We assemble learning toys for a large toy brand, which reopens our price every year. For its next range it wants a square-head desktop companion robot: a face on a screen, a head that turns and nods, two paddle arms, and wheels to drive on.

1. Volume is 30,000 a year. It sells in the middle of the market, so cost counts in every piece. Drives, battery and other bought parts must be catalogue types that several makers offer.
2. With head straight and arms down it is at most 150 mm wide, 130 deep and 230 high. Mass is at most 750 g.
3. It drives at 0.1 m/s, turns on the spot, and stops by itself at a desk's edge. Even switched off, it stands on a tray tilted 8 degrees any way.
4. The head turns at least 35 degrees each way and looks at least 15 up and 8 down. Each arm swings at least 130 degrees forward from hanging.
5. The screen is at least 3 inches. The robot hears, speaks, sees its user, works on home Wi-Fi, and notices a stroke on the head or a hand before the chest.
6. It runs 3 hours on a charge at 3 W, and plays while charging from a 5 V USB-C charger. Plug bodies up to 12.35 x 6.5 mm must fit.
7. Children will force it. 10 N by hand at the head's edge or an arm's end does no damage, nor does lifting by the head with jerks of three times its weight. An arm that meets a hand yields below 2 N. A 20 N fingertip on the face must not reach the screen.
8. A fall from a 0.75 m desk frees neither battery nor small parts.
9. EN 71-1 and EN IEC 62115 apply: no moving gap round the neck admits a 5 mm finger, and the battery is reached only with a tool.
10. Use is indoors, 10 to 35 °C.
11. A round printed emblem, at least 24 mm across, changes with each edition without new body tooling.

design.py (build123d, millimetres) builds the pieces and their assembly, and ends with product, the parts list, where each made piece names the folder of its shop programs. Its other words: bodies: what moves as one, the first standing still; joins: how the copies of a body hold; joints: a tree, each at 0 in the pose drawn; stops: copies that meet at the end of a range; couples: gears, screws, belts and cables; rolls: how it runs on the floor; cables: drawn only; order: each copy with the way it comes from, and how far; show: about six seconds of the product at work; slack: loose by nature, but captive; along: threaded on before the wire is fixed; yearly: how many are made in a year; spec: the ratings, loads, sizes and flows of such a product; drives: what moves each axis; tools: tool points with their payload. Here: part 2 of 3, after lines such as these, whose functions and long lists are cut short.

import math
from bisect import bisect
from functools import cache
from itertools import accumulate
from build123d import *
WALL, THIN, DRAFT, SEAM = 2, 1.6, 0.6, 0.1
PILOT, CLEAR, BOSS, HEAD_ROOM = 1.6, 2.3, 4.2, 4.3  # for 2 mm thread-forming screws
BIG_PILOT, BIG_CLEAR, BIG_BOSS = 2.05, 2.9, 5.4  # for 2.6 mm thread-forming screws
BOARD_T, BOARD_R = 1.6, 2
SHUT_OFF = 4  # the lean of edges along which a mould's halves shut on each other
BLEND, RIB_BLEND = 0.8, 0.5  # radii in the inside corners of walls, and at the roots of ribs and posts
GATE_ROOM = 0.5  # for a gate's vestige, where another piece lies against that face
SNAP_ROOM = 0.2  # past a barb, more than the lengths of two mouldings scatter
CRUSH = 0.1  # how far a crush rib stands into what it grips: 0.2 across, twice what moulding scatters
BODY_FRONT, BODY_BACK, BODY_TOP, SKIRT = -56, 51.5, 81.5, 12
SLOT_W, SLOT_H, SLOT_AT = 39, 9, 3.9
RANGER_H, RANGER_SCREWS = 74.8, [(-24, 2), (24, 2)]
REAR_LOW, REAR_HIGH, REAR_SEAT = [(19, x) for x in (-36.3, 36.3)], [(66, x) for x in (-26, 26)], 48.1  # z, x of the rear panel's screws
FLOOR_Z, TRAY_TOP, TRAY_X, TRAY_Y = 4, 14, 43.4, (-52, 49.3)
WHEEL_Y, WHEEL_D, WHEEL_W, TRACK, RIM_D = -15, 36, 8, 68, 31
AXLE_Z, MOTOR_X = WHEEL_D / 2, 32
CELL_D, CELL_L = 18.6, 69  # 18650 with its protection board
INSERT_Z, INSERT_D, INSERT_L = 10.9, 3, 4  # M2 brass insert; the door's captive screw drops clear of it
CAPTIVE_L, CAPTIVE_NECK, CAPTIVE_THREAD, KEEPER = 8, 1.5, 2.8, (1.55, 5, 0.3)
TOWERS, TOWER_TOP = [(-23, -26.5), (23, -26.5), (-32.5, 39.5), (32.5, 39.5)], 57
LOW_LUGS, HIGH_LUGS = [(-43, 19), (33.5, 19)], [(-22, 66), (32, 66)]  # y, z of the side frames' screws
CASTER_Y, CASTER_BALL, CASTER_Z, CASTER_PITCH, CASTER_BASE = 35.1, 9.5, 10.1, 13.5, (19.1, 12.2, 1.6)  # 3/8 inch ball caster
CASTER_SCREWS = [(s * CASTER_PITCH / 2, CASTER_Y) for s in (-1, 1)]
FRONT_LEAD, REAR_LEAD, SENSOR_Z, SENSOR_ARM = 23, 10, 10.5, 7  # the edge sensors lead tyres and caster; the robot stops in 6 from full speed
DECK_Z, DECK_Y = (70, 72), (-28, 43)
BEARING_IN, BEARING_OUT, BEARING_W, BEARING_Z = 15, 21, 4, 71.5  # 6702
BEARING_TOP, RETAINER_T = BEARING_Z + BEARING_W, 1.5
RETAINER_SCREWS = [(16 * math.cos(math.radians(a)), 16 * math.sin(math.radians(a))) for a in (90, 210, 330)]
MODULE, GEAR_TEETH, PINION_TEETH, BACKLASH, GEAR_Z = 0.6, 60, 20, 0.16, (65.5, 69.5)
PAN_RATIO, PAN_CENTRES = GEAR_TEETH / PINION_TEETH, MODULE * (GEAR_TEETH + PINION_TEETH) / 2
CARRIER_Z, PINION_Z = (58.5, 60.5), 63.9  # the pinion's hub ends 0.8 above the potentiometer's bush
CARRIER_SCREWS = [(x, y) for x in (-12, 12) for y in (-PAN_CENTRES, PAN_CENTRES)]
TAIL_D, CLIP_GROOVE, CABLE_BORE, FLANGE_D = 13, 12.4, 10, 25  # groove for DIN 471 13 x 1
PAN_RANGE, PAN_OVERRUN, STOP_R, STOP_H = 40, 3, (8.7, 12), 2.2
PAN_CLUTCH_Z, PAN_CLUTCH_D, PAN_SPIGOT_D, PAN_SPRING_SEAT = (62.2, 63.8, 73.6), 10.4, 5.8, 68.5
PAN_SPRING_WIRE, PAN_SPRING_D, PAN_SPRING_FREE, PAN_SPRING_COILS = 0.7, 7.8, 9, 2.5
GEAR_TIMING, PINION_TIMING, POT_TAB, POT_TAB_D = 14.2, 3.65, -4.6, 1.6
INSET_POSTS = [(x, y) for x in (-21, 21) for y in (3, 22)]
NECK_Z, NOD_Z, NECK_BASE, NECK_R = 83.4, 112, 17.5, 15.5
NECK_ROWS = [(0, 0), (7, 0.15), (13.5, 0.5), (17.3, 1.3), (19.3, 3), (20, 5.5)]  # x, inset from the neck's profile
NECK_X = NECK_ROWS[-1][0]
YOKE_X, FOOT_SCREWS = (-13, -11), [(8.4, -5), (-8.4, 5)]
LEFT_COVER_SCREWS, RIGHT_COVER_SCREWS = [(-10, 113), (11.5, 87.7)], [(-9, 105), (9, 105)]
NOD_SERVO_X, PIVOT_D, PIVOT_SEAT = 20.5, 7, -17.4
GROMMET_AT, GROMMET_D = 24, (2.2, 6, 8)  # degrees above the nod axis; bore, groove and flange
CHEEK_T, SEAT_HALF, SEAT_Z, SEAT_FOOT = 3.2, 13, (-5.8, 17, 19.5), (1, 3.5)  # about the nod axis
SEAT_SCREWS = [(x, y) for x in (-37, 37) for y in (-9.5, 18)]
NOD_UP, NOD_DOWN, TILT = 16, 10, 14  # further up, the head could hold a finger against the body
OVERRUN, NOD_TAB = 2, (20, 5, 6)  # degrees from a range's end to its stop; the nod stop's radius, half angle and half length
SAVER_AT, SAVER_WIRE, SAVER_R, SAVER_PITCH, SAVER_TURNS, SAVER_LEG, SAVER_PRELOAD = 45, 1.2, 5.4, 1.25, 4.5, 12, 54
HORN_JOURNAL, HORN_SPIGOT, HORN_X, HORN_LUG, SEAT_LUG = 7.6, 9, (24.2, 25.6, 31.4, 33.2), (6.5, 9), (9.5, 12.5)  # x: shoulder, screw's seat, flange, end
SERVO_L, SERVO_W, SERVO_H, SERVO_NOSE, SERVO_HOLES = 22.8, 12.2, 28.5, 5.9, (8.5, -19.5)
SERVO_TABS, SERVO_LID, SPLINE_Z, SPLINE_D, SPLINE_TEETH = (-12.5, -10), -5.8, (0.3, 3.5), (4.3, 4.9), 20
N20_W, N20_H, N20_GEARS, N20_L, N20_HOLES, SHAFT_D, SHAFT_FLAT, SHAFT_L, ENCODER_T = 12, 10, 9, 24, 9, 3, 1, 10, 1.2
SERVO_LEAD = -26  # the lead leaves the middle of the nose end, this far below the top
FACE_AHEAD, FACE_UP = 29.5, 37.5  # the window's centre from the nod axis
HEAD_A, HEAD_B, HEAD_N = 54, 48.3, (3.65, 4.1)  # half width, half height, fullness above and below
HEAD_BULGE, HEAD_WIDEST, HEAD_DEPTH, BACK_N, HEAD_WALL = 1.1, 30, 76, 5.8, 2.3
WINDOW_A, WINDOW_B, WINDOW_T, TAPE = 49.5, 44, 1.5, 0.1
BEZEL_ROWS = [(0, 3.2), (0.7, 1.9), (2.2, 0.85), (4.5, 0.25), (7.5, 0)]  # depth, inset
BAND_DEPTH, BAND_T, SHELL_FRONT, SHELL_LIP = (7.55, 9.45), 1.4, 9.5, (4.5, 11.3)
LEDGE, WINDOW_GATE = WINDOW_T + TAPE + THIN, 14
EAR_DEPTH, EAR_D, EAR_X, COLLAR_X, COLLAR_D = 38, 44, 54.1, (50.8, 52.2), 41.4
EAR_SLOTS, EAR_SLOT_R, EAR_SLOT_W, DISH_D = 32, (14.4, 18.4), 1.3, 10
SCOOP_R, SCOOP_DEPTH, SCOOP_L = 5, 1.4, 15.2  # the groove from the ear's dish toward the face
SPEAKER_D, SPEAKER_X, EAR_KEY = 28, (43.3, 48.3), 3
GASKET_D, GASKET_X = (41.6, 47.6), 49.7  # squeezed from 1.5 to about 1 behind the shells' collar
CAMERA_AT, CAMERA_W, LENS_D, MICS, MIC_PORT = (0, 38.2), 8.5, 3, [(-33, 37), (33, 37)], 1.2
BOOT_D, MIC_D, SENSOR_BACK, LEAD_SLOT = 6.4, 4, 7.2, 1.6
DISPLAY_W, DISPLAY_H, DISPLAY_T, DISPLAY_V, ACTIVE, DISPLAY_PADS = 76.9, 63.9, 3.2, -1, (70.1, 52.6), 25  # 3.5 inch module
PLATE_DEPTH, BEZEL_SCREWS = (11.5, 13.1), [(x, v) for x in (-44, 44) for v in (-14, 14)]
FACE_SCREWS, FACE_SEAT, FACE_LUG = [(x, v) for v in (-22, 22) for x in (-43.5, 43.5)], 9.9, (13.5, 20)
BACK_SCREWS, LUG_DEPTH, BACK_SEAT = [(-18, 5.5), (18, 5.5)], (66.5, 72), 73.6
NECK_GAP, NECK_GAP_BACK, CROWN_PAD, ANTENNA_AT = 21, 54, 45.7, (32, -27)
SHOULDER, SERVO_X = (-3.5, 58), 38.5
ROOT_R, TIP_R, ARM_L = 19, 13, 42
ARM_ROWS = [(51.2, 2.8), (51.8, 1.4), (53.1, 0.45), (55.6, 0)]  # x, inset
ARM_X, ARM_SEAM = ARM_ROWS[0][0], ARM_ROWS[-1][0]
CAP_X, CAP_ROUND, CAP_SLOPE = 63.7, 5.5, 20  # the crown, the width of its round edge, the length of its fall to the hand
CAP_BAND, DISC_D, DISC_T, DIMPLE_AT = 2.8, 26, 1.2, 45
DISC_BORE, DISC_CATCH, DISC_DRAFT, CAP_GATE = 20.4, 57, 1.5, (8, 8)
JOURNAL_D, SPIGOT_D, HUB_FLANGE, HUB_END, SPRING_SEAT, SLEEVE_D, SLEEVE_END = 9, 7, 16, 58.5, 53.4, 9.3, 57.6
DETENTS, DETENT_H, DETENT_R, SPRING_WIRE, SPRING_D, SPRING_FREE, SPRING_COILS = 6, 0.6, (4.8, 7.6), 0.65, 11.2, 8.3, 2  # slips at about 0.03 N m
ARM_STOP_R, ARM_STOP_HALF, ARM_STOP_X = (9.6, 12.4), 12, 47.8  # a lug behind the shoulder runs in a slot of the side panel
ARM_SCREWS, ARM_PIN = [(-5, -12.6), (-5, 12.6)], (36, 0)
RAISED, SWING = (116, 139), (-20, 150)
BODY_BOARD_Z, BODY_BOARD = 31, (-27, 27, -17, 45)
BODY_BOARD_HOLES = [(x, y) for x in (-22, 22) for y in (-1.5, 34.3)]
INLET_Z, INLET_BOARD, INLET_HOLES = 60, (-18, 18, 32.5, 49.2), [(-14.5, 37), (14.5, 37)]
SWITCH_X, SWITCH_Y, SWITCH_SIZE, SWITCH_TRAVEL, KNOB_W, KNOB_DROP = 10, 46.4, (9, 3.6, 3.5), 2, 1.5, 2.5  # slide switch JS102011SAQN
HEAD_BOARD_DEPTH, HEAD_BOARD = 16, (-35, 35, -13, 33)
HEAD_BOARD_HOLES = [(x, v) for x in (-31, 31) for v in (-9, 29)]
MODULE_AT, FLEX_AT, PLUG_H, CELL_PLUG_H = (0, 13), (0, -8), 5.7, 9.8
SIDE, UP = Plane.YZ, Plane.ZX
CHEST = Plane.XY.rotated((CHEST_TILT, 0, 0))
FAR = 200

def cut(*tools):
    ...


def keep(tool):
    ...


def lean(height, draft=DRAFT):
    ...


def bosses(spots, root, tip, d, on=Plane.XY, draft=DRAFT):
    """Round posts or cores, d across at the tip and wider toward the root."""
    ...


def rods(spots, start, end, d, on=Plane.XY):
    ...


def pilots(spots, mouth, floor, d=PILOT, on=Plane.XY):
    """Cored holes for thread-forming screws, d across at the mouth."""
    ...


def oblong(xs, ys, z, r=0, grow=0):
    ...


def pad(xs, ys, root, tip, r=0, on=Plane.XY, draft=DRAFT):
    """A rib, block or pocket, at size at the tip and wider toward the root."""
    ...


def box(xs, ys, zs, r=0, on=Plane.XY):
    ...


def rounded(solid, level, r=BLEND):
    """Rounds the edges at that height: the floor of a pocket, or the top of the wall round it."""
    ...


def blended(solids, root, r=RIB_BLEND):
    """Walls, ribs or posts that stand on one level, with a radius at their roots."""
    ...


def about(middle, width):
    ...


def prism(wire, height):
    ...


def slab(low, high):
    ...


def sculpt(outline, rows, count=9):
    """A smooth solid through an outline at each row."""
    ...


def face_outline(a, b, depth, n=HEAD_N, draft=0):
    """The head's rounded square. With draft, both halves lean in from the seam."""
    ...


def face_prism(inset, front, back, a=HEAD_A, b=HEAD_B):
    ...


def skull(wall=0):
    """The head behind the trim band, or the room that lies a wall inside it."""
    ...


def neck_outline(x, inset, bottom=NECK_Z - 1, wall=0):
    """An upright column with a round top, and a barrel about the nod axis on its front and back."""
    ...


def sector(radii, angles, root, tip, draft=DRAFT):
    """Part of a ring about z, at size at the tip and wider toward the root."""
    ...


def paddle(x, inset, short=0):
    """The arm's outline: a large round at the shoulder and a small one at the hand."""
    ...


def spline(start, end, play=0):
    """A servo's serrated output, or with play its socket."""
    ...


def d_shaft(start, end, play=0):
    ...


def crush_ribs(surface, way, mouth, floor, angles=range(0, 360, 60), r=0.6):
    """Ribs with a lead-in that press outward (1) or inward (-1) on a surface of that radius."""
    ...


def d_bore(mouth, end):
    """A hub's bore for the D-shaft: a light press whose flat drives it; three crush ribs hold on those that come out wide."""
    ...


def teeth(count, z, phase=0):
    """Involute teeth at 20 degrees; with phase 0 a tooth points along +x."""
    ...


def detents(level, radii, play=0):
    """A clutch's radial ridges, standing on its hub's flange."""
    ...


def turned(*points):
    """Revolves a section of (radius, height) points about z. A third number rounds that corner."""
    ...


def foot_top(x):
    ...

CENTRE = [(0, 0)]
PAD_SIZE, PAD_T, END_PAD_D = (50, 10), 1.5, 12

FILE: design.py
def make_deck():
    (low, high), seat = DECK_Z, BEARING_OUT / 2 + CRUSH
    with BuildPart() as deck:
        with BuildSketch(Plane.XY.offset(low)):
            with Locations((0, sum(DECK_Y) / 2)):
                RectangleRounded(2 * TRAY_X, DECK_Y[1] - DECK_Y[0], 1)
            with Locations(TOWERS[:2]):
                Circle(3.4)
            with Locations((0, -PAN_CENTRES)):  # the pan clutch stands through here
                Circle(MODULE * (PINION_TEETH + 2) / 2 + 0.5, mode=Mode.SUBTRACT)
            with Locations((GEAR_TIMING, 0), (PINION_TIMING, PAN_CENTRES)):
                Circle(0.6, mode=Mode.SUBTRACT)
        extrude(amount=high - low)
        add(bosses(CENTRE, high, BEARING_TOP, BEARING_OUT + 4) + bosses(RETAINER_SCREWS, high, BEARING_TOP, BOSS))
        add(bosses(INSET_POSTS, high, BODY_TOP - WALL, 3))
        add([pad((-39, 39), about(y, 1.2), high, high + 2.5) for y in (-16, 28)] + [pad(about(x, 1.2), (-16, 28), high, high + 2.5) for x in (-30, 30)])
        add(bosses(TOWERS, low, TOWER_TOP, BIG_BOSS) + bosses(CARRIER_SCREWS, low, CARRIER_Z[1], BOSS) + bosses(INLET_HOLES, low, INLET_Z, BOSS))
        add([pad(about(x, 4), (DECK_Y[1] - 2, REAR_SEAT - 0.05), high, z - 2.4) for z, x in REAR_HIGH])
        cut(*pilots(REAR_HIGH, REAR_SEAT + 0.5, REAR_SEAT - 5.5, on=UP))
        for side in (-1, 1):
            add([pad((side * 38, side * (TRAY_X - 0.1)), about(y, 4), low, z - 2.4) for y, z in HIGH_LUGS])
            cut(*pilots(HIGH_LUGS, side * (TRAY_X + 1), side * 37, on=SIDE))
        cut(turned((0, low - 1), (9.5, low - 1), (9.5, BEARING_Z), (seat, BEARING_Z), (seat + lean(BEARING_W), BEARING_TOP - 0.4), (seat + 0.4, BEARING_TOP), (0, BEARING_TOP)))
        add(crush_ribs(BEARING_OUT / 2, -1, BEARING_TOP - 0.4, BEARING_Z))  # seat of the 6702 bearing
        cut(*pilots(RETAINER_SCREWS, BEARING_TOP, low), *pilots(TOWERS, TOWER_TOP, low, BIG_PILOT))
        cut(*pilots(CARRIER_SCREWS, CARRIER_Z[1], low - 2), *pilots(INLET_HOLES, INLET_Z, low - 2))
    return deck.part


def make_retainer():
    """Two curved blocks stop both of the spindle's screw bosses just beyond the working range."""
    top, (inner, outer), travel = BEARING_TOP + RETAINER_T, STOP_R, PAN_RANGE + PAN_OVERRUN
    section = Face(Wire.make_polygon([(inner, 0, top), (outer, 0, top), (outer, 0, top + STOP_H), (inner, 0, top + STOP_H)]))
    with BuildPart() as retainer:
        with BuildSketch(Plane.XY.offset(BEARING_TOP)):
            Circle(14.2)
            with Locations(RETAINER_SCREWS):
                Circle(3)
                Circle(CLEAR / 2, mode=Mode.SUBTRACT)
            Circle(inner, mode=Mode.SUBTRACT)
        extrude(amount=RETAINER_T)
        for x, y in FOOT_SCREWS:
            add(Solid.revolve(section, 180 - 2 * (travel + 9), Axis.Z).rotate(Axis.Z, math.degrees(math.atan2(y, x)) + travel + 9))
        cut(*(seat.rotate(Axis.Z, turn) for seat in rods(FOOT_SCREWS, top, top + STOP_H, BOSS + 0.1) for turn in (-travel, travel)))
    return retainer.part


GEAR_HUB_TOP, SPINDLE_D, STOP_BOSS_END = BEARING_Z - 0.1, BEARING_IN - 2 * CRUSH, BEARING_TOP + RETAINER_T + 0.4


def make_spindle():
    """The bearing's inner ring lies between the shoulder and the gear's hub, which the circlip holds."""
    tail, journal, flange, bore, end = TAIL_D / 2, SPINDLE_D / 2, NECK_Z - WALL, CABLE_BORE / 2, CARRIER_Z[0]
    with BuildPart() as spindle:
        add(turned((bore - 0.25, end + 0.4), (bore + 0.1, end), (tail - 0.4, end), (tail, end + 0.6), (tail, GEAR_Z[0] - 1.1), (CLIP_GROOVE / 2, GEAR_Z[0] - 1.1),
                   (CLIP_GROOVE / 2, GEAR_Z[0]), (journal - 0.4, GEAR_Z[0]), (journal, GEAR_Z[0] + 0.6), (journal, BEARING_TOP), (journal + 0.8, BEARING_TOP),
                   (journal + 0.88, flange), (FLANGE_D / 2, flange), (FLANGE_D / 2, NECK_Z), (bore + 0.5, NECK_Z), (bore, NECK_Z - 0.5)))
        cut(*(box((s * tail, s * 10), (-10, 10), (GEAR_Z[0] - 1, GEAR_HUB_TOP)) for s in (-1, 1)))  # flats that drive it
        add(crush_ribs(BEARING_IN / 2, 1, BEARING_Z, BEARING_TOP))
        add(bosses(FOOT_SCREWS, flange, STOP_BOSS_END, BOSS))
        cut(*pilots(FOOT_SCREWS, NECK_Z, STOP_BOSS_END))
    return spindle.part


def make_pan_gear():
    low, high = GEAR_Z
    with BuildPart() as gear:
        add(prism(teeth(GEAR_TEETH, low, 0.5), high - low))
        cut(*(turned((10.2, face), (15.6, face), (15.4, face + way), (10.4, face + way)) for face, way in ((low, 0.9), (high, -0.9))))
        add(bosses(CENTRE, high, GEAR_HUB_TOP, 17.6))
        cut(*rods([(s * GEAR_TIMING, 0) for s in (-1, 1)], low, high, 1.2))
        with BuildSketch(Plane.XY.offset(low)):
            Circle(SPINDLE_D / 2 + 0.05)
            Rectangle(TAIL_D + 0.08, 2 * BEARING_IN, mode=Mode.INTERSECT)
        extrude(amount=GEAR_HUB_TOP - low, mode=Mode.SUBTRACT)
    return gear.part


def make_pinion():
    with BuildPart() as pinion:
        add(prism(teeth(PINION_TEETH, GEAR_Z[0] - 0.2), GEAR_Z[1] - GEAR_Z[0] + 0.4))
        add(bosses(CENTRE, GEAR_Z[0], PINION_Z, 6.6))
        cut(turned((3, GEAR_Z[1] + 1), (4.3, GEAR_Z[1] + 1), (4.2, GEAR_Z[1] - 1.8), (3.1, GEAR_Z[1] - 1.8)))
        cut(d_bore(PINION_Z, GEAR_Z[1] + 1))
        cut(*rods([(PINION_TIMING, 0)], GEAR_Z[0] + 1, GEAR_Z[1], 1))
    return pinion.part


def make_clutch_hub():
    """Pressed on the pan motor's shaft; its ridges drive the clutch pinion."""
    (low, face, end), flange, r = PAN_CLUTCH_Z, PAN_CLUTCH_D / 2, PAN_SPIGOT_D / 2
    with BuildPart() as hub:
        add(turned((0, low), (flange, low), (flange, face), (r, face), (r - 0.09, end - 0.4), (r - 0.4, end), (0, end)))
        add(detents(face, (r - 0.3, flange - 0.2)))
        cut(d_bore(low, CARRIER_Z[0] + SHAFT_L - 0.4) & slab(low - 1, CARRIER_Z[0] + SHAFT_L + 0.1), *pilots(CENTRE, end, CARRIER_Z[0] + SHAFT_L))
    return hub.part


def make_clutch_pinion():
    face, bore, top = PAN_CLUTCH_Z[1], PAN_SPIGOT_D / 2 + 0.09, GEAR_Z[1] + 0.2
    with BuildPart() as pinion:
        add(prism(teeth(PINION_TEETH, GEAR_Z[0] - 0.2), top - GEAR_Z[0] + 0.2))
        add(bosses(CENTRE, GEAR_Z[0], face, PAN_CLUTCH_D - 0.2))
        cut(turned((0, face), (bore + 0.3, face), (bore, face + 0.3), (bore - 0.04, PAN_SPRING_SEAT),
                   (PAN_SPRING_D / 2 + 0.15, PAN_SPRING_SEAT), (PAN_SPRING_D / 2 + 0.2, top), (0, top)))
        cut(*detents(face, (bore - 0.5, PAN_CLUTCH_D / 2), 0.04))
    return pinion.part


def make_pan_carrier():
    """Carries the pan motor and the potentiometer, and is the spindle's lower, plain bearing."""
    low, high = CARRIER_Z
    with BuildPart() as carrier:
        with BuildSketch(Plane.XY.offset(low)):
            RectangleRounded(18, 2 * PAN_CENTRES, 1)
            with Locations((0, -PAN_CENTRES), (0, PAN_CENTRES)):
                RectangleRounded(31, 12.6, 3)
            with Locations(CARRIER_SCREWS):
                Circle(CLEAR / 2, mode=Mode.SUBTRACT)
            with Locations((0, PAN_CENTRES)):
                Circle(2.6, mode=Mode.SUBTRACT)
            with Locations((0, PAN_CENTRES + POT_TAB)):
                Circle(POT_TAB_D / 2 + 0.08, mode=Mode.SUBTRACT)
            with Locations((0, -PAN_CENTRES)):
                Circle(2.05, mode=Mode.SUBTRACT)
                with GridLocations(N20_HOLES, 0, 2, 1):
                    Circle(0.9, mode=Mode.SUBTRACT)
        extrude(amount=high - low)
        add(bosses(CENTRE, high, high + 2.8, TAIL_D + 3.6))
        add([pad(about(x, 1.2), (-17, 17), high, high + 2.5) for x in (-7.9, 7.9)])
        cut(*rods(CENTRE, low, high + 3, TAIL_D + 0.25), *bosses(CENTRE, high + 2.8, high + 2.4, TAIL_D + 0.25, draft=45))
    return carrier.part


# ================================================================ neck
NOD_AXIS = [(0, NOD_Z)]
NOD_SERVO_SCREWS = [(0, NOD_Z + u) for u in SERVO_HOLES]
COVER_CUP = NECK_X - 3.6
BRIDGE_X = NOD_SERVO_X + SERVO_LEAD + 4


def lead_window():
    """Under the servo's upper post, which bridges the outlet of its lead; open toward the back."""
    return pad((-1.2, 2.7), (NOD_Z + SERVO_NOSE + 0.1, NOD_Z + SERVO_NOSE + 4.1), YOKE_X[0] - 1, BRIDGE_X, draft=SHUT_OFF)


def make_yoke():
    (back, face), (upper, lower) = YOKE_X, NOD_SERVO_SCREWS
    with BuildPart() as yoke:
        with BuildSketch(Plane.XY.offset(back)):
            with BuildLine():
                Polyline((-12.4, NOD_Z), (-14, NECK_Z), (14, NECK_Z), (12.4, NOD_Z))
                ThreePointArc((12.4, NOD_Z), (0, NOD_Z + 12.8), (-12.4, NOD_Z))
            make_face()
        extrude(amount=face - back)
        add(pad((-11.5, 11.5), (NECK_Z, foot_top(12)), face, 12) - box((-FAR, FAR), (0, NECK_Z), (-FAR, FAR)))
        for y in (-10.4, 9):  # gussets
            add(Solid.extrude(Face(Wire.make_polygon([(y, NECK_Z + 1, face), (y, NECK_Z + 1, 0), (y, NECK_Z + 14, face)])), (1.4, 0, 0)))
        add(pad((-3.6, 2.3), (upper[1] - 2.2, upper[1] + 3.5), face, BRIDGE_X + 2.5))
        add(bosses([upper], BRIDGE_X + 1, NOD_SERVO_X + SERVO_TABS[0], BOSS) + bosses([lower], face, NOD_SERVO_X + SERVO_TABS[0], BOSS))
        cut(lead_window())
        add(bosses(LEFT_COVER_SCREWS, face, COVER_CUP, 4))
        add(pad((9.6, 11.4), (NECK_Z + 1, LEFT_COVER_SCREWS[1][1]), face, 11.9))  # ties the low post to the foot
        add(bosses(RIGHT_COVER_SCREWS, back, -COVER_CUP, BOSS) + bosses(NOD_AXIS, back, PIVOT_SEAT - 0.8, PIVOT_D + 2.4))
        cut(*pilots(NOD_SERVO_SCREWS, NOD_SERVO_X + SERVO_TABS[0], 0), *pilots(LEFT_COVER_SCREWS, COVER_CUP, COVER_CUP - 8), *pilots(RIGHT_COVER_SCREWS, -COVER_CUP, face))
        cut(*rods(NOD_AXIS, -NECK_X, PIVOT_SEAT, PIVOT_D + 0.1), *pilots(NOD_AXIS, PIVOT_SEAT, face - 0.8))
        cut(*rods(FOOT_SCREWS, NECK_Z - 1, NECK_Z + 3, CLEAR, UP), *rods(CENTRE, NECK_Z - 1, NECK_Z + 3, CABLE_BORE, UP))
    return yoke.part


def neck_room():
    rows = [(-3, WALL), (7, WALL + 0.15), (13.2, WALL + 0.3), (16.6, THIN + 1.15), (17.9, THIN + 2.2), (NECK_X - THIN, 5.8)]
    return Solid.make_loft([neck_outline(x, inset, wall=WALL) for x, inset in rows], ruled=True)


def under_neck():
    return pad(about(0, 3 * NECK_BASE), (0, NECK_Z), -2, NECK_X + 1, draft=0.7)


def neck_cover(screws, lip):
    with BuildPart() as cover:
        add(sculpt(neck_outline, NECK_ROWS, 14))
        if lip:
            add(prism(neck_outline(-1.2, 1.06, wall=1.06), 2))
        else:
            cut(prism(neck_outline(-1, 1, wall=1), 2.4))
        add(Pos(0, NOD_Z) * sector((NECK_R - 0.7, NOD_TAB[0]), about(90 - (NOD_UP - NOD_DOWN) / 2, 2 * NOD_TAB[1]), 0, NOD_TAB[2]))  # the nod's stop
        cut(neck_room(), under_neck())
        add([cup & Solid.make_loft([neck_outline(x - 0.5, inset + 0.5, wall=0.5) for x, inset in NECK_ROWS], ruled=True) for cup in bosses(screws, NECK_X, COVER_CUP, HEAD_ROOM + 2)])
        cut(*rods(screws, COVER_CUP + THIN, NECK_X + 1, HEAD_ROOM), *rods(screws, COVER_CUP - 1, NECK_X, CLEAR))
        cut(harness_notch())
    return cover.part


def harness_notch():
    """Half of the grommet's hole, open toward the seam."""
    r = GROMMET_D[1] / 2
    notch = rods(CENTRE, 11, 20, 2 * r, SIDE)[0] + box((11, 20), (-r, r), (-3, 0))
    return Pos(0, NOD_Z) * notch.rotate(Axis.Z, GROMMET_AT)


def make_left_neck_cover():
    with BuildPart() as cover:
        add(neck_cover(LEFT_COVER_SCREWS, True))
        cut(*rods(NOD_AXIS, COVER_CUP - 1, NECK_X + 1, 12.2), *rods([(0, NOD_Z - 6)], COVER_CUP, NECK_X + 1, 6))  # the servo's gear tower
    return cover.part


def make_right_neck_cover():
    with BuildPart() as cover:
        add(neck_cover(RIGHT_COVER_SCREWS, False))
        cut(*rods(NOD_AXIS, COVER_CUP, NECK_X + 1, PIVOT_D + 0.4))
        mirror(about=Plane.XY, mode=Mode.REPLACE)
    return cover.part


SEAT_IN = (-NECK_X - SPLINE_Z[1] - 0.2, NOD_SERVO_X + SPLINE_Z[0])  # room to pass it over the spline
SEAT_OUT = (SEAT_IN[0] - CHEEK_T, SEAT_IN[1] + CHEEK_T)
PIVOT_END = SEAT_OUT[0] - 0.3


def seat_room():
    return pad((SEAT_IN[0] + lean(SEAT_Z[1]), SEAT_IN[1] - lean(SEAT_Z[1] - 3)), (-30, 30), SEAT_Z[0] - 1, SEAT_Z[1], 0)


def stop_slot():
    """The neck's tab runs in it, and meets its ends just beyond the nod's range."""
    half = (NOD_UP + NOD_DOWN) / 2 + OVERRUN + NOD_TAB[1] + 0.2
    return SIDE * sector((SEAT_Z[1] - 1, 30), about(90, 2 * half), -NOD_TAB[2] - 4, NOD_TAB[2] + 4, 0)


def saver_lug(radii, root, tip):
    """An arc that lies between the saver spring's legs, with a lead-in at its tip."""
    half, mouth = SAVER_R - SAVER_WIRE / 2, tip - math.copysign(0.3, tip - root)
    flanks = Solid.make_loft([oblong((0, 20), about(0, 2 * w), z) for z, w in ((root, half + 0.03), (mouth, half - 0.03), (tip, half - 0.33))], ruled=True)
    return (sector(radii, (-80, 80), root, tip) & flanks).rotate(Axis.Z, SAVER_AT)


SEAT_RIB_TOP, SEAT_WIDEST = SEAT_FOOT[1] + 8, sum(SEAT_FOOT) / 2


def seat_profile():
    """The head seat from the side, drawn straight across: a crown, and a lower step for the rear feet. Its ends lean both ways from the feet."""
    steps = (((-SEAT_HALF, SEAT_HALF), SEAT_Z[2]), ((0, SEAT_SCREWS[1][1] + 3.2), SEAT_RIB_TOP))
    crown, step = (pad((-FAR, FAR), ys, SEAT_WIDEST, top, draft=SHUT_OFF) for ys, top in steps)
    upper = crown + step
    return upper + upper.mirror(Plane.XY.offset(SEAT_WIDEST))


def make_head_seat():
    (low, _, top), cheeks = SEAT_Z, (SEAT_OUT[0] + lean(SEAT_Z[2]), SEAT_OUT[1] - lean(SEAT_Z[2]))
    with BuildPart() as seat:
        add(pad(cheeks, (-FAR, FAR), low, top))
        keep(seat_profile())
        for x, y in SEAT_SCREWS:  # feet, each with a gusset
            side, cheek = math.copysign(1, x), cheeks[x > 0]
            add(box((0, x + side * 3.2), about(y, 6.4), SEAT_FOOT, 2.5))
            add(Solid.make_loft([oblong((cheek - side, x - side * 2.8), about(y, 1.8), SEAT_FOOT[1]), oblong((cheek - side, cheek + side), about(y, 1.6), SEAT_RIB_TOP - 0.5)], ruled=True))
        cut(seat_room(), stop_slot())
        add(SIDE * saver_lug(SEAT_LUG, SEAT_OUT[1] - 0.5, HORN_X[2]))
        cut(*rods(SEAT_SCREWS, 0, 5, CLEAR))
        cut(*rods(CENTRE, NECK_X, SEAT_OUT[1] + 1, HORN_JOURNAL + 0.2, SIDE), *rods(CENTRE, -NECK_X, -30, PIVOT_D + 0.2, SIDE))
    return seat.part


def make_nod_horn():
    """Screwed on the servo's spline. The head seat turns on its journal, and the saver spring lies on its spigot."""
    (shoulder, seat, flange, end), start, journal, spigot = HORN_X, SEAT_IN[1], HORN_JOURNAL / 2, HORN_SPIGOT / 2
    with BuildPart() as horn:
        add(turned((CLEAR / 2, start), (journal - 0.4, start), (journal - 0.03, start + 0.4), (journal, shoulder), (spigot - 0.07, shoulder), (spigot, flange),
                   (SAVER_R + 0.4, flange), (SAVER_R + 0.4, end), (HEAD_ROOM / 2 + 0.5, end), (HEAD_ROOM / 2 + 0.3, seat), (CLEAR / 2, seat)))
        add((sector((spigot, HORN_LUG[1] + 0.1), (-80, 80), flange, end, 0) & box((0, 20), about(0, 2 * SAVER_R - SAVER_WIRE + 0.1), (flange, end))).rotate(Axis.Z, SAVER_AT))
        add(saver_lug(HORN_LUG, flange, shoulder + 0.05))
        cut(spline(start - 1, NOD_SERVO_X + SPLINE_Z[1], 0.03))
    return horn.part


def make_saver_spring():
    r, high = SAVER_WIRE / 2, SAVER_TURNS * SAVER_PITCH
    with BuildPart() as spring:
        with BuildSketch(Plane.XY.offset(-r)):
            Circle(SAVER_R + r + 0.02)
            Circle(SAVER_R - r - 0.02, mode=Mode.SUBTRACT)
        extrude(amount=high + SAVER_WIRE)
        for y, z in ((SAVER_R, 0.02), (-SAVER_R, high - 0.02)):
            with BuildSketch(Plane.YZ):
                with Locations((y, z)):
                    Circle(r)
            extrude(amount=SAVER_LEG)
    return spring.part


def make_nod_pivot():
    """Screwed to the yoke; the head seat's free cheek turns on it."""
    r, end = PIVOT_D / 2, PIVOT_END
    with BuildPart() as pivot:
        add(turned((CLEAR / 2, PIVOT_SEAT), (r - 0.4, PIVOT_SEAT), (r - 0.09, PIVOT_SEAT - 0.4), (r, end),
                   (HEAD_ROOM / 2 + lean(end - PIVOT_SEAT), end), (HEAD_ROOM / 2, PIVOT_SEAT - THIN), (CLEAR / 2, PIVOT_SEAT - THIN)))
    return pivot.part


# ================================================================ head
def make_window():
    with BuildPart() as window:
        add(face_prism(0.15, 0, WINDOW_T, WINDOW_A, WINDOW_B))
        cut(*rods([CAMERA_AT], -1, 2, LENS_D + 0.3), *rods(MICS, -1, 2, MIC_PORT))
    return window.part


def make_bezel():
    with BuildPart() as bezel:
        add(sculpt(lambda depth, inset: face_outline(HEAD_A - inset, HEAD_B - inset, depth), BEZEL_ROWS, 7))
        add(face_prism(BAND_T + SEAM, BEZEL_ROWS[-1][0], BAND_DEPTH[1] - SEAM))
        cut(rounded(Solid.make_loft([face_outline(HEAD_A - inset, HEAD_B - inset, depth) for depth, inset in ((LEDGE, 2.7), (11, 2.55))], ruled=True), LEDGE))
        cut(face_prism(0, -1, WINDOW_T + TAPE, WINDOW_A, WINDOW_B))
        # behind the window
        cut(face_prism(0, 0, WINDOW_T + GATE_ROOM, WINDOW_A, WINDOW_B) & box(about(0, WINDOW_GATE + 2), (-FAR, 2.5 - WINDOW_B), (0, LEDGE)))
        add(blended(bosses(BEZEL_SCREWS, LEDGE, PLATE_DEPTH[0], BOSS) + bosses(MICS, LEDGE, LEDGE + 2.8, BOOT_D + 2), LEDGE))
        add([pad(about(CAMERA_AT[0] + s * (CAMERA_W / 2 + 0.7), 1.2), about(CAMERA_AT[1], CAMERA_W), LEDGE, LEDGE + 2.8) for s in (-1, 1)])
        cut(*pilots(BEZEL_SCREWS, PLATE_DEPTH[0], LEDGE + 1), *rods(MICS, LEDGE, LEDGE + 3, BOOT_D - 0.3))
        add(blended(bosses(FACE_SCREWS, LEDGE, PLATE_DEPTH[0], HEAD_ROOM + 2.2), LEDGE))
        cut(*bosses(FACE_SCREWS, 0, FACE_SEAT, HEAD_ROOM), *rods(FACE_SCREWS, 0, PLATE_DEPTH[0], CLEAR))
        cut(*rods(MICS, 0, LEDGE, MIC_PORT + 0.4), *rods([CAMERA_AT], 0, LEDGE, LENS_D + 0.2))
        cut(box(about(0, ACTIVE[0] + 1.5), about(DISPLAY_V + 1, ACTIVE[1] + 1.5), (0, LEDGE + 1), 1))
    return bezel.part


def make_trim_band():
    with BuildPart() as band:
        add(face_prism(0.15, *BAND_DEPTH))
        cut(face_prism(BAND_T, 0, SHELL_FRONT + 1))
    return band.part


EAR_AXIS = [(0, EAR_DEPTH)]


def ear_holes(side):
    keyway = box(about(0, EAR_KEY + 0.2), (EAR_DEPTH - EAR_D / 2 - 0.05, EAR_DEPTH + EAR_D / 2 - 0.15 + GATE_ROOM), (side * 45, side * COLLAR_X[1]), on=SIDE)
    return [*rods(EAR_AXIS, side * COLLAR_X[1], side * 70, EAR_D + 0.3, SIDE), *rods(EAR_AXIS, side * 45, side * COLLAR_X[1], COLLAR_D + 0.3, SIDE), keyway]


def half_of(way, start=0):
    return box((-FAR, FAR), (start, way * FAR), (-FAR, FAR))


def head_room(way):
    """The hollow of the upper (1) or lower (-1) shell: less the front lip and the ears' collars."""
    with BuildPart() as room:
        add(skull(HEAD_WALL))
        cut(Solid.extrude(Face(Wire.make_polygon([(-FAR, -way * 5, 0), (-FAR, -way * 5, SHELL_LIP[1] - 0.5), (-FAR, way * 55, SHELL_LIP[1] + 0.1), (-FAR, way * 55, 0)])), (2 * FAR, 0, 0)))
        cut(*(pad(about(EAR_DEPTH, EAR_D + 3), (s * COLLAR_X[0], s * 70), way * 50, 0, on=UP, draft=0.52) for s in (-1, 1)))
        add(prism(face_outline(HEAD_A - SHELL_LIP[0], HEAD_B - SHELL_LIP[0], 0, draft=1.2), SHELL_LIP[1] + 0.5))
    return room.part


def seam_lip(grow):
    """Where the lower shell's lip stands inside the upper shell."""
    return box((-FAR, FAR), (-1, 1 + grow), (EAR_DEPTH + EAR_D / 2 + 3 - grow, FAR))


def face_spots(way):
    return [(x, v) for x, v in FACE_SCREWS if v * way > 0]


def face_lugs(way):
    """The ribs of the upper (1) or lower (-1) shell that the face is screwed to."""
    return [pad(FACE_LUG, about(x, BOSS), way * 45, v - way * 2.5, on=UP) & skull(1) for x, v in face_spots(way)]


def face_pilots(way):
    return pilots(face_spots(way), FACE_LUG[0] - 0.5, FACE_LUG[1] - 1.2)


def make_upper_shell():
    with BuildPart() as shell:
        add(skull() & half_of(1))
        cut(head_room(1))
        cut(skull(1.02) & seam_lip(0.2))
        # pads for the touch foil and the rear screws
        add([block & skull(1) for block in (pad(about(HEAD_WIDEST, 17), about(0, 31), 50, CROWN_PAD, 2, UP),
                                            *(pad((LUG_DEPTH[1], 80), about(x, 7), 45, 1.7, on=UP) for x, _ in BACK_SCREWS))])
        add(face_lugs(1))
        cut(*face_pilots(1))
        cut(*ear_holes(1), *ear_holes(-1))
        cut(*rods(BACK_SCREWS, BACK_SEAT, 80, HEAD_ROOM), *rods(BACK_SCREWS, 70, 80, CLEAR))
    return shell.part


SEAT_POSTS, SEAT_POST_TOP = [(FACE_AHEAD + y, -x) for x, y in SEAT_SCREWS], SEAT_FOOT[0] - FACE_UP


def neck_opening():
    return pad((0, NECK_GAP_BACK), about(0, 2 * NECK_GAP), -55, -38, 4, UP, 0)


def make_lower_shell():
    with BuildPart() as shell:
        add(skull() & half_of(-1))
        add(skull(1.1) & seam_lip(0))
        cut(head_room(-1))
        # posts for the head seat and lugs for the rear screws
        lugs = [pad((LUG_DEPTH[0], 80), about(x, BOSS + 0.1), -45, 0, on=UP) for x, _ in BACK_SCREWS]
        add([post & skull(1) for post in bosses(SEAT_POSTS, -50, SEAT_POST_TOP, BOSS, UP) + lugs])
        add([pad((LUG_DEPTH[0] + 0.1, LUG_DEPTH[1] - 0.1), about(x, BOSS - 0.1), 0, v + 2.6, on=UP) for x, v in BACK_SCREWS])
        add(face_lugs(-1))
        cut(*face_pilots(-1))
        cut(*pilots(SEAT_POSTS, SEAT_POST_TOP, SEAT_POST_TOP - 6.3, on=UP), *pilots(BACK_SCREWS, LUG_DEPTH[1] + 0.5, LUG_DEPTH[0] - 0.5))
        cut(*ear_holes(1), *ear_holes(-1))
        cut(neck_opening())
        cut(box(about(0, 2 * HORN_X[3] + 2), (-50, -30), (0, SHELL_LIP[1] + 1)) & skull(HEAD_WALL - 0.15))  # the lip passes the head seat
    return shell.part


EAR_FLAT = EAR_X - 1.3

def scoop(grow=0):
    r = SCOOP_R + grow
    with BuildPart() as capsule:
        with BuildSketch(Plane.XY.offset(EAR_FLAT - SCOOP_DEPTH + SCOOP_R)):
            with Locations((-SCOOP_L / 2 - 0.5, 0)):
                SlotCenterToCenter(SCOOP_L - 1, 2 * r)
            Rectangle(FAR, FAR, align=(Align.CENTER, Align.MIN), mode=Mode.INTERSECT)
        revolve(axis=Axis((0, 0, EAR_FLAT - SCOOP_DEPTH + SCOOP_R), (1, 0, 0)))
    return capsule.part


def make_ear():
    rim, r, inner, skirt = EAR_X, EAR_D / 2, COLLAR_X[1], COLLAR_D / 2
    dish, flat = DISH_D / 2, EAR_FLAT
    behind, groove = scoop(1.4) & turned((0, 0), (skirt - 0.7, 0), (skirt - 0.7, rim - 0.8), (13, flat - 0.7), (dish + 0.3, flat - 0.9), (0, flat - 2.9)), scoop()
    with BuildPart() as ear:
        with BuildSketch(Plane.XZ):
            with BuildLine():
                Polyline((dish, flat), (13, flat), (skirt - 0.9, rim), (r - 0.4, rim), (r, rim - 0.4), (r, inner), (skirt, inner), (skirt - 0.05, SPEAKER_X[1]),
                         (skirt - 1.4, SPEAKER_X[1]), (skirt - 1.5, rim - 1.6), (13, flat - 1.5), (dish + 0.6, flat - 1.5))
                TangentArc((0, flat - 3.5), (dish + 0.6, flat - 1.5), tangent=(1, 0))
                Line((0, flat - 3.5), (0, flat - 2))
                TangentArc((0, flat - 2), (dish, flat), tangent=(1, 0))
            make_face()
        revolve(axis=Axis.Z)
        add(behind)
        cut(groove)
        with BuildSketch(Plane.XY.offset(rim + 1)):
            with PolarLocations(sum(EAR_SLOT_R) / 2, EAR_SLOTS - 3, 2 * 360 / EAR_SLOTS - 180, 360 - 3 * 360 / EAR_SLOTS):
                SlotOverall(EAR_SLOT_R[1] - EAR_SLOT_R[0], EAR_SLOT_W)
        extrude(amount=-5, mode=Mode.SUBTRACT)
        add([box((s * (skirt - 0.5), s * (r - 0.15)), about(0, EAR_KEY), (COLLAR_X[0], inner)) for s in (-1, 1)])  # keys
    return ear.part


CUP_FLOOR = SPEAKER_X[0] - 4


def make_speaker_cup():
    """The speaker's plug passes the hole in its floor, which a split grommet then closes."""
    skirt, seat, shelf, rim, hole = COLLAR_D / 2 + 0.05, SPEAKER_D / 2 + 0.05, SPEAKER_X[1], GASKET_D[1] / 2, GROMMET_D[1] / 2
    with BuildPart() as cup:
        add(turned((hole, CUP_FLOOR), (seat + 0.6, CUP_FLOOR, BLEND + 1.4), (seat + 0.7, shelf - 3, RIB_BLEND), (seat + 1.5, shelf - 3), (seat + 1.5, shelf - 1.4, BLEND),
                   (skirt + 1.4, shelf - 1.4), (skirt + 1.4, GASKET_X - 1.3, RIB_BLEND), (rim, GASKET_X - 1.3), (rim, GASKET_X), (skirt, GASKET_X), (skirt, shelf),
                   (seat, shelf), (seat, shelf - 1.6), (seat - 0.8, shelf - 1.6), (seat - 0.9, CUP_FLOOR + 1.4, BLEND), (hole + 3, CUP_FLOOR + 1.4),
                   (hole + 1.5, CUP_FLOOR + WALL), (hole, CUP_FLOOR + WALL)))
    return cup.part


def make_ear_gasket():
    """Draws the ear's rim against the shells, so that the speaker can't rattle."""
    with BuildPart() as gasket:
        with BuildSketch():
            Circle(GASKET_D[1] / 2)
            Circle(GASKET_D[0] / 2, mode=Mode.SUBTRACT)
        extrude(amount=PAD_T)
    return gasket.part


def lead_slots(grow=0):
    """The plugged leads of camera and microphones are laid in from the carrier's edge."""
    return [pad(about(x, LEAD_SLOT + 2 * grow), (v, HEAD_B + 5), SENSOR_BACK - 1, PLATE_DEPTH[1]) for x, v in MICS + [CAMERA_AT]]


def make_display_carrier():
    front, back = PLATE_DEPTH
    with BuildPart() as carrier:
        add(face_prism(HEAD_WALL + 0.25, front, back))
        add(blended([pad(about(0, DISPLAY_W + 3), about(DISPLAY_V, DISPLAY_H + 3), front, LEDGE + 0.2, BLEND + 1.4)], front, BLEND))
        cut(rounded(pad(about(0, DISPLAY_W + 0.3), about(DISPLAY_V, DISPLAY_H + 0.3), LEDGE, front, BLEND + 0.1), front))
        add(blended([pad(about(s * DISPLAY_PADS + step, 1.2), about(DISPLAY_V, DISPLAY_H + 1), front, LEDGE + DISPLAY_T + 1) for s in (-1, 1) for step in (-3, 3)], front))
        add(blended(bosses(MICS + [CAMERA_AT], front, SENSOR_BACK, 5.4), front) + blended(bosses(HEAD_BOARD_HOLES, back, HEAD_BOARD_DEPTH, BOSS), back))
        cut(*bosses(FACE_SCREWS, front - BLEND, front, HEAD_ROOM + 2.4))  # seats for the bezel's cups
        cut(*bosses(MICS + [CAMERA_AT], SENSOR_BACK, back, 2.8), *rods(BEZEL_SCREWS, front, back, CLEAR), *pilots(HEAD_BOARD_HOLES, HEAD_BOARD_DEPTH, front))
        add(bosses(FACE_SCREWS, back, FACE_LUG[0] - 0.03, BOSS))
        cut(*lead_slots(), *rods(FACE_SCREWS, front, FACE_LUG[0], CLEAR))
        cut(box(about(0, 36), (-24, 18), (front - 1, back + 1), 4))
        cut(box(about(0, 2 * NECK_GAP + 14), (-60, DISPLAY_V - DISPLAY_H / 2 - 1.9), (front - 1, back + 1), 2))
    return carrier.part


def make_mic_boot():
    bore, top = 0.94 * MIC_D / 2, SENSOR_BACK - 0.8
    with BuildPart() as boot:
        add(turned((0.8, LEDGE), (BOOT_D / 2, LEDGE), (BOOT_D / 2, top), (bore, top), (bore, LEDGE + 1.5), (0.8, LEDGE + 1.5)))
    return boot.part


# ================================================================ arms
def pin_notch():
    """At the arm's root: a pin through it presses one of the disc's barbs free."""
    return box((-ROOT_R - 2, 3 - ROOT_R), about(0, 1.6), (ARM_SEAM, DISC_CATCH + 0.2))


def sleeve_bore(grow=0):
    r = SPIGOT_D / 2 + 0.075 + grow
    return turned((0, ARM_X), (r + 0.3, ARM_X), (r, ARM_X + 0.3), (r - 0.07, SLEEVE_END), (0, SLEEVE_END))


def make_arm_shell():
    with BuildPart() as shell:
        add(sculpt(paddle, ARM_ROWS, 7))
        add(prism(paddle(ARM_SEAM, 1.33), 1))
        cut(Solid.make_loft([paddle(ARM_X + THIN, 2.5), paddle(ARM_SEAM + 2, 2.25)], ruled=True))
        cut(Solid.make_loft([Pos(DIMPLE_AT, 0, z) * Wire([Edge.make_ellipse(a, b)]) for z, a, b in ((ARM_X - 0.1, 4, 6.5), (ARM_X + 0.6, 2.4, 4.6))], ruled=True))
        # clutch plate with its guide sleeve, stop lug, screw cups and the socket of the cap's pin
        add(bosses(CENTRE, ARM_X + 1, SLEEVE_END, SLEEVE_D))
        add(sector(ARM_STOP_R, about(180, 2 * ARM_STOP_HALF), ARM_X, ARM_STOP_X))
        add(bosses(CENTRE, ARM_X + 1, SPRING_SEAT, HUB_FLANGE) + bosses(ARM_SCREWS, ARM_X + 1, ARM_X + 3.4, HEAD_ROOM + 2.2) + bosses([ARM_PIN], ARM_X + 1, ARM_SEAM + 1, 4.8))
        cut(sleeve_bore(), pin_notch(), *detents(ARM_X, DETENT_R, 0.04))
        cut(*rods(ARM_SCREWS, ARM_X - 1, ARM_X + 1.9, HEAD_ROOM), *rods(ARM_SCREWS, ARM_X, ARM_SEAM, CLEAR), *rods([ARM_PIN], ARM_X + THIN, ARM_SEAM + 1, 2.4))
    return shell.part


def cap_outline(degrees, wall=0):
    """The arm's outline that far round the cap's edge, from the seam (0) to the crown (90)."""
    rise, fall = math.sin(math.radians(degrees)), 1 - math.cos(math.radians(degrees))
    return paddle(ARM_SEAM + (CAP_X - ARM_SEAM - wall) * rise - 0.1 * wall * (1 - rise), wall * (1.1 - 0.9 * fall) + (CAP_ROUND - 0.3) * fall + 0.3 * rise,
                  CAP_SLOPE * fall ** 2 * (1.5 - fall / 2))


def cap_room(wall=THIN):
    return Solid.make_loft([cap_outline(degrees, wall) for degrees in (0, 18, 34, 50, 68, 90)], ruled=True)


def make_arm_cap():
    with BuildPart() as cap:
        add(Solid.make_loft([cap_outline(degrees) for degrees in (0, 6, 14, 23, 32, 41, 50, 60, 70, 80, 90)]))
        add(Solid.make_loft([paddle(ARM_SEAM, -0.15, 3), paddle(ARM_SEAM + CAP_BAND, -0.05, 3)], ruled=True))  # the band along its edge fades toward the hand
        cut(cap_room())
        cut(prism(paddle(ARM_SEAM - 1, 1.25), 2.1))
        # the collar that the disc snaps behind, screw bosses and locating pin
        add(bosses(CENTRE, CAP_X - 1, DISC_CATCH + SNAP_ROOM, DISC_BORE + 3, draft=DISC_DRAFT) + bosses(ARM_SCREWS, CAP_X - 1.3, ARM_X + 3.4, BOSS, draft=DISC_DRAFT))
        add(bosses([ARM_PIN], CAP_X - 1.5, ARM_X + 2.4, 2.15))
        cut(*bosses(CENTRE, CAP_X + 1, DISC_CATCH, DISC_BORE, draft=DISC_DRAFT), *pilots(ARM_SCREWS, ARM_X + 3.4, ARM_X + 9.5), pin_notch())
        add(pad(about(0, 1.3), about(DISC_BORE / 2, 1.6), DISC_CATCH + SNAP_ROOM, CAP_X - 0.4))  # clocks the disc
    return cap.part


def make_shoulder_disc():
    with BuildPart() as disc:
        with BuildSketch(Plane.XY.offset(CAP_X)):
            Circle(DISC_D / 2)
        extrude(amount=DISC_T)
        fillet(disc.edges().group_by(Axis.Z)[-1], 0.6)
        for turn in (90, 270):  # two snap hooks
            face = DISC_BORE / 2 - 0.03
            section = [(face - 1, CAP_X), (face + 0.05, CAP_X), (face, DISC_CATCH), (face + 0.55, DISC_CATCH),
                       (face + 0.55, DISC_CATCH - 0.7), (face - 0.2, DISC_CATCH - 1.9), (face - 0.9, DISC_CATCH - 1.9)]
            add((turned(*section) & pad((-2.5, 2.5), (0, 20), CAP_X, DISC_CATCH - 2)).rotate(Axis.Z, turn))
        mouth = DISC_BORE / 2 + lean(CAP_X - DISC_CATCH, DISC_DRAFT) - 0.03  # two ribs centre it
        rib = turned((mouth - 1.1, CAP_X), (mouth, CAP_X), (mouth - 0.1, CAP_X - 2), (mouth - 1.1, CAP_X - 2)) & box((-4, 4), (0, 20), (0, FAR))
        add([rib - box(about(0, 1.6), (0, 20), (0, FAR)), rib.rotate(Axis.Z, 180)])
        cut(*rods([CAP_GATE], CAP_X, CAP_X + GATE_ROOM, 2.4))  # clears the vestige of the cap's gate
    return disc.part


def make_shoulder_hub():
    start, r = SERVO_X + SPLINE_Z[0], JOURNAL_D / 2
    with BuildPart() as hub:
        add(turned((CLEAR / 2, ARM_X - WALL / 2), (CLEAR / 2 + 0.13, start), (r - 0.5, start), (r - 0.1, start + 0.6), (r, ARM_X - WALL), (HUB_FLANGE / 2, ARM_X - WALL),
                   (HUB_FLANGE / 2, ARM_X), (SPIGOT_D / 2, ARM_X), (SPIGOT_D / 2 - 0.08, HUB_END - 0.4), (SPIGOT_D / 2 - 0.4, HUB_END), (CLEAR / 2 + 0.09, HUB_END)))
        add(detents(ARM_X, DETENT_R))
        cut(spline(start - 1, SERVO_X + SPLINE_Z[1], 0.03))
    return hub.part


def coil_spring(outside, wire, fitted):
    with BuildPart() as spring:
        with BuildSketch():
            Circle(outside / 2)
            Circle(outside / 2 - wire, mode=Mode.SUBTRACT)
        extrude(amount=fitted)
    return spring.part


def make_clutch_spring():
    return coil_spring(SPRING_D, SPRING_WIRE, HUB_END - SPRING_SEAT)


def make_pan_spring():
    return coil_spring(PAN_SPRING_D, PAN_SPRING_WIRE, PAN_CLUTCH_Z[2] - PAN_SPRING_SEAT)


# ================================================================ boards
def bare_board(size, holes):
    x0, x1, y0, y1 = size
    with BuildPart() as board:
        with BuildSketch():
            with Locations(((x0 + x1) / 2, (y0 + y1) / 2)):
                RectangleRounded(x1 - x0, y1 - y0, BOARD_R)
            with Locations(holes):
                Circle(1.1, mode=Mode.SUBTRACT)
        extrude(amount=BOARD_T)
    return board.part


def make_body_board():
    return bare_board(BODY_BOARD, BODY_BOARD_HOLES)


def make_inlet_board():
    return bare_board(INLET_BOARD, INLET_HOLES)


def make_head_board():
    return bare_board(HEAD_BOARD, HEAD_BOARD_HOLES)


# ================================================================ bought parts
def make_screw(d, length, head_d, head_h, pointed):
    tip = (0.2, 0.8 * d) if pointed else (0.38 * d, 0.12 * d)
    with BuildPart() as screw:
        add(turned((0, -length), (tip[0], -length), (d / 2, tip[1] - length), (d / 2, 0), (head_d / 2, 0), (head_d / 2, head_h / 2), (head_d / 3, head_h), (0, head_h)))
        with BuildSketch(Plane.XY.offset(head_h)):
            Rectangle(head_d / 2, d / 4)
            Rectangle(d / 4, head_d / 2)
        extrude(amount=-head_h / 2, mode=Mode.SUBTRACT)
    return screw.part


def make_captive_screw():
    with BuildPart() as screw:
        add(make_screw(2, CAPTIVE_L, 4, 1.6, False))
        cut(turned((CAPTIVE_NECK / 2, 0), (2, 0), (2, CAPTIVE_THREAD - CAPTIVE_L), (CAPTIVE_NECK / 2, CAPTIVE_THREAD - CAPTIVE_L)))
    return screw.part


def make_insert():
    with BuildPart() as insert:
        add(turned((1, 0), (INSERT_D / 2, 0), (INSERT_D / 2, -INSERT_L), (1, -INSERT_L)))
    return insert.part


def make_switch():
    """It lies on z = 0, and its knob points to +y."""
    long, wide, high = SWITCH_SIZE
    with BuildPart() as switch:
        add(box(about(0, long), about(0, wide), (0, high)))
        cut(box(about(0, KNOB_W + SWITCH_TRAVEL), (0, wide), about(KNOB_DROP, KNOB_W + 0.1)))
    return switch.part


def make_switch_knob():
    with BuildPart() as knob:
        add(box(about(0, KNOB_W), (0.05, SWITCH_SIZE[1] / 2 + 2), about(KNOB_DROP, KNOB_W)))
    return knob.part


def make_ring(bore, outside, thick):
    with BuildPart() as ring:
        with BuildSketch():
            Circle(outside / 2)
            Circle(bore / 2, mode=Mode.SUBTRACT)
        extrude(amount=thick)
    return ring.part


def make_circlip():
    with BuildPart() as clip:
        with BuildSketch():
            with Locations((0, -0.4)):
                Circle(7.8)
            with Locations((-2, 7.6), (2, 7.6)):
                Circle(1.7)
                Circle(0.8, mode=Mode.SUBTRACT)
            Circle(CLIP_GROOVE / 2, mode=Mode.SUBTRACT)
            with Locations((0, 8)):
                Rectangle(0.8, 6, mode=Mode.SUBTRACT)
        extrude(amount=1)
    return clip.part


def make_pot_nut():
    with BuildPart() as nut:
        with BuildSketch():
            RegularPolygon(4, 6, major_radius=False)
            Circle(2.5, mode=Mode.SUBTRACT)
        extrude(amount=2.5)
    return nut.part


def make_bearing_inner():
    with BuildPart() as ring:
        add(turned((BEARING_IN / 2, 0), (8.3, 0), (8.3, BEARING_W), (BEARING_IN / 2, BEARING_W)))
    return ring.part


def make_bearing_outer():
    with BuildPart() as ring:
        add(turned((8.35, 0.3), (9.6, 0.3), (9.6, 0), (BEARING_OUT / 2, 0), (BEARING_OUT / 2, BEARING_W), (9.6, BEARING_W), (9.6, BEARING_W - 0.3), (8.35, BEARING_W - 0.3)))
    return ring.part


def make_gear_motor(encoder):
    with BuildPart() as motor:
        with BuildSketch():
            RectangleRounded(N20_W, N20_H, 0.5)
        extrude(amount=-N20_GEARS)
        with BuildSketch(Plane.XY.offset(-N20_GEARS)):
            Circle(N20_W / 2)
            Rectangle(N20_W, N20_H, mode=Mode.INTERSECT)
        extrude(amount=N20_GEARS - N20_L)
        add(rods(CENTRE, 0, 0.7, 4))
        if encoder:
            add(box((-7.5, 7.5), (-6, 6), (-N20_L - ENCODER_T, -N20_L), 1))
            add(rods(CENTRE, -N20_L - ENCODER_T, -N20_L - 4.5, 9))
        else:
            add(rods(CENTRE, -N20_L, -N20_L - 1.2, 5))
        cut(*rods(CENTRE, -4, 1, SHAFT_D + 0.06), *rods([(s * N20_HOLES / 2, 0) for s in (-1, 1)], -2.8, 0, 1.6))
    return motor.part


def make_output_shaft(start=-3.9, flat=2):
    with BuildPart() as shaft:
        add(rods(CENTRE, start, flat, SHAFT_D))
        add(d_shaft(flat, SHAFT_L))
    return shaft.part


def make_potentiometer():
    with BuildPart() as pot:
        add(box((-5, 5), (-5.5, 5.5), (-6, 0), 1.5))
        add(rods(CENTRE, 0, 4.6, 5) + rods([(0, POT_TAB)], 0, 1.5, POT_TAB_D))
        cut(*rods(CENTRE, -4, 5, SHAFT_D + 0.06))
    return pot.part


def make_servo():
    with BuildPart() as servo:
        add(box((SERVO_NOSE - SERVO_L, SERVO_NOSE), about(0, SERVO_W), (-SERVO_H, SERVO_LID), 0.8))
        add(box((SERVO_HOLES[1] - 2.2, SERVO_HOLES[0] + 2.2), about(0, SERVO_W - 0.6), SERVO_TABS, 1.5))
        add(rods(CENTRE, SERVO_LID, 0, 11.6) + rods([(-6, 0)], SERVO_LID, 0, 5.4))
        cut(*rods([(u, 0) for u in SERVO_HOLES], *SERVO_TABS, 2.2), *rods(CENTRE, -3, 0, 5.1), *rods(CENTRE, -3, -1.4, 9))
    return servo.part


def make_servo_output():
    with BuildPart() as output:
        add(rods(CENTRE, -2.9, SPLINE_Z[0], 5) + rods(CENTRE, -2.9, -1.5, 8.8))
        add(spline(*SPLINE_Z))
        cut(*rods(CENTRE, -2, SPLINE_Z[1], 2))
    return output.part


def make_caster():
    long, wide, thick = CASTER_BASE
    with BuildPart() as caster:
        add(rods(CENTRE, 2.6, CASTER_Z - thick, wide - 0.2))
        cut(*rods([(x, 0) for x, _ in CASTER_SCREWS], 2, CASTER_Z, HEAD_ROOM))
        with BuildSketch(Plane.XY.offset(CASTER_Z)):
            SlotOverall(long, wide)
            with GridLocations(CASTER_PITCH, 0, 2, 1):
                Circle(CLEAR / 2, mode=Mode.SUBTRACT)
        extrude(amount=-thick)
        with Locations((0, 0, CASTER_BALL / 2)):
            Sphere(CASTER_BALL / 2 + 0.06, mode=Mode.SUBTRACT)
    return caster.part


def make_grommet():
    bore, groove, flange = (d / 2 for d in GROMMET_D)
    with BuildPart() as grommet:
        add(turned((bore, 1.2), (flange - 0.4, 1.2), (flange, 0), (groove, 0), (groove, -WALL - 0.1), (flange, -WALL - 0.3), (flange - 0.4, -WALL - 1.3), (bore, -WALL - 1.3)))
    return grommet.part


def make_caster_ball():
    with BuildPart() as ball:
        Sphere(CASTER_BALL / 2)
    return ball.part


def make_edge_sensor():
    with BuildPart() as sensor:
        add(box((-SENSOR_ARM - 2.6, 3.6), about(0, 4.6), (0, 1), 0.5))
        add(box(about(0, 6), about(0, 4.5), (FLOOR_Z + 0.5 - SENSOR_Z, 0)))
        cut(*rods([(-SENSOR_ARM, 0)], 0, 1, 2.2))
    return sensor.part


def make_range_sensor():
    with BuildPart() as sensor:
        add(box(about(0, 53), (-3, 6), (-1, 0), 1))
        add(rods([(x, SLOT_AT - 0.5) for x in (-13, 0, 13)], 0, 3.5, 4.6))
        cut(*rods(RANGER_SCREWS, -1, 0, 2.2))
    return sensor.part


def make_cell():
    with BuildPart() as cell:
        Cylinder(CELL_D / 2, CELL_L)
        fillet(cell.edges().filter_by(GeomType.CIRCLE), 0.8)
    return cell.part


def make_speaker():
    back, front = SPEAKER_X
    with BuildPart() as speaker:
        add(turned((0, back), (7, back), (7, back + 2), (12.5, front - 1.6), (SPEAKER_D / 2, front - 1.6), (SPEAKER_D / 2, front), (12.5, front), (5, front - 1.2), (0, front - 0.6)))
    return speaker.part


def make_camera():
    with BuildPart() as camera:
        add(box(about(0, CAMERA_W), about(0, CAMERA_W), (LEDGE, SENSOR_BACK), 0.5))
        add(rods(CENTRE, 0.3, LEDGE, LENS_D))
    return camera.part


def make_microphone():
    with BuildPart() as microphone:
        add(rods(CENTRE, LEDGE + 1.5, SENSOR_BACK, MIC_D))
    return microphone.part


def make_flat(width, height, thick):
    """The display module, the touch foil and the antenna."""
    with BuildPart() as flat:
        with BuildSketch():
            RectangleRounded(width, height, 0.8)
        extrude(amount=thick)
    return flat.part


def make_connector(ways, pitch=1.25, ends=3, depth=3.2, high=PLUG_H):
    # a keyed header with its lead's plug already in it
    long = pitch * (ways - 1) + ends
    with BuildPart() as connector:
        add(box(about(0, long), about(0, depth), (0, high - 1.5)))
        add(box(about(0, long - 0.8), about(0, depth - 0.8), (high - 1.5, high)))
        add(box(about(0, 1), (0, depth / 2), (high - 1.5, high)))
    return connector.part


# ================================================================ places
def facing(origin, z, x=None):
    return Plane(origin, x_dir=x, z_dir=z).location


def screws_at(spots, height, way=1, on=Location()):
    """Screws whose heads bear at that height and point up (1) or down (-1)."""
    return [on * Pos(*spot, height) * Rot(0 if way > 0 else 180, 0, 0) for spot in spots]


def arm_place(side, degrees):
    turn = math.radians(degrees)
    return facing((0, *SHOULDER), (side, 0, 0), (0, -math.sin(turn), -math.cos(turn)))


def xyz(place, *point):
    return [round(v, 3) for v in (place * Pos(*point)).position]


def way(place, *direction):
    return [round(v, 5) for v in (place * Pos(*direction)).position - place.position]


SIDES = (1, -1)
ON_SIDE, ON_CHEST = SIDE.location, CHEST.location
NOD = Pos(0, 0, NOD_Z) * Rot(-TILT, 0, 0)
FACE = NOD * facing((0, -FACE_AHEAD, FACE_UP), (0, 1, 0), (-1, 0, 0))
EARS = [FACE * facing((0, 0, EAR_DEPTH), (s, 0, 0), (0, 0, 1)) for s in SIDES]
ARMS = [arm_place(s, degrees) for s, degrees in zip(SIDES, RAISED)]
ARM_SERVOS = [facing((s * SERVO_X, *SHOULDER), (s, 0, 0), (0, -1, 0)) for s in SIDES]
AXLES = [facing((s * MOTOR_X, WHEEL_Y, AXLE_Z), (s, 0, 0), (0, 1, 0)) for s in SIDES]
PAN_MOTOR, POT = Pos(0, -PAN_CENTRES, CARRIER_Z[0]), Pos(0, PAN_CENTRES, CARRIER_Z[0])
ON_BODY_BOARD, ON_INLET_BOARD, ON_HEAD_BOARD = Pos(0, 0, BODY_BOARD_Z), Pos(0, 0, INLET_Z) * Rot(0, 180, 0), FACE * Pos(0, 0, HEAD_BOARD_DEPTH)
GROMMET = Pos(0, 0, NOD_Z) * Rot(GROMMET_AT - 90, 0, 0) * Pos(0, 0, NECK_R)
EAR_GROMMETS = [ear * facing((0, 0, CUP_FLOOR), (0, 0, -1)) for ear in EARS]
NOD_SERVO, ON_HORN = facing((NOD_SERVO_X, 0, NOD_Z), (1, 0, 0), (0, 0, 1)), NOD * ON_SIDE
SWITCH = ON_INLET_BOARD * Pos(SWITCH_X, SWITCH_Y, BOARD_T)
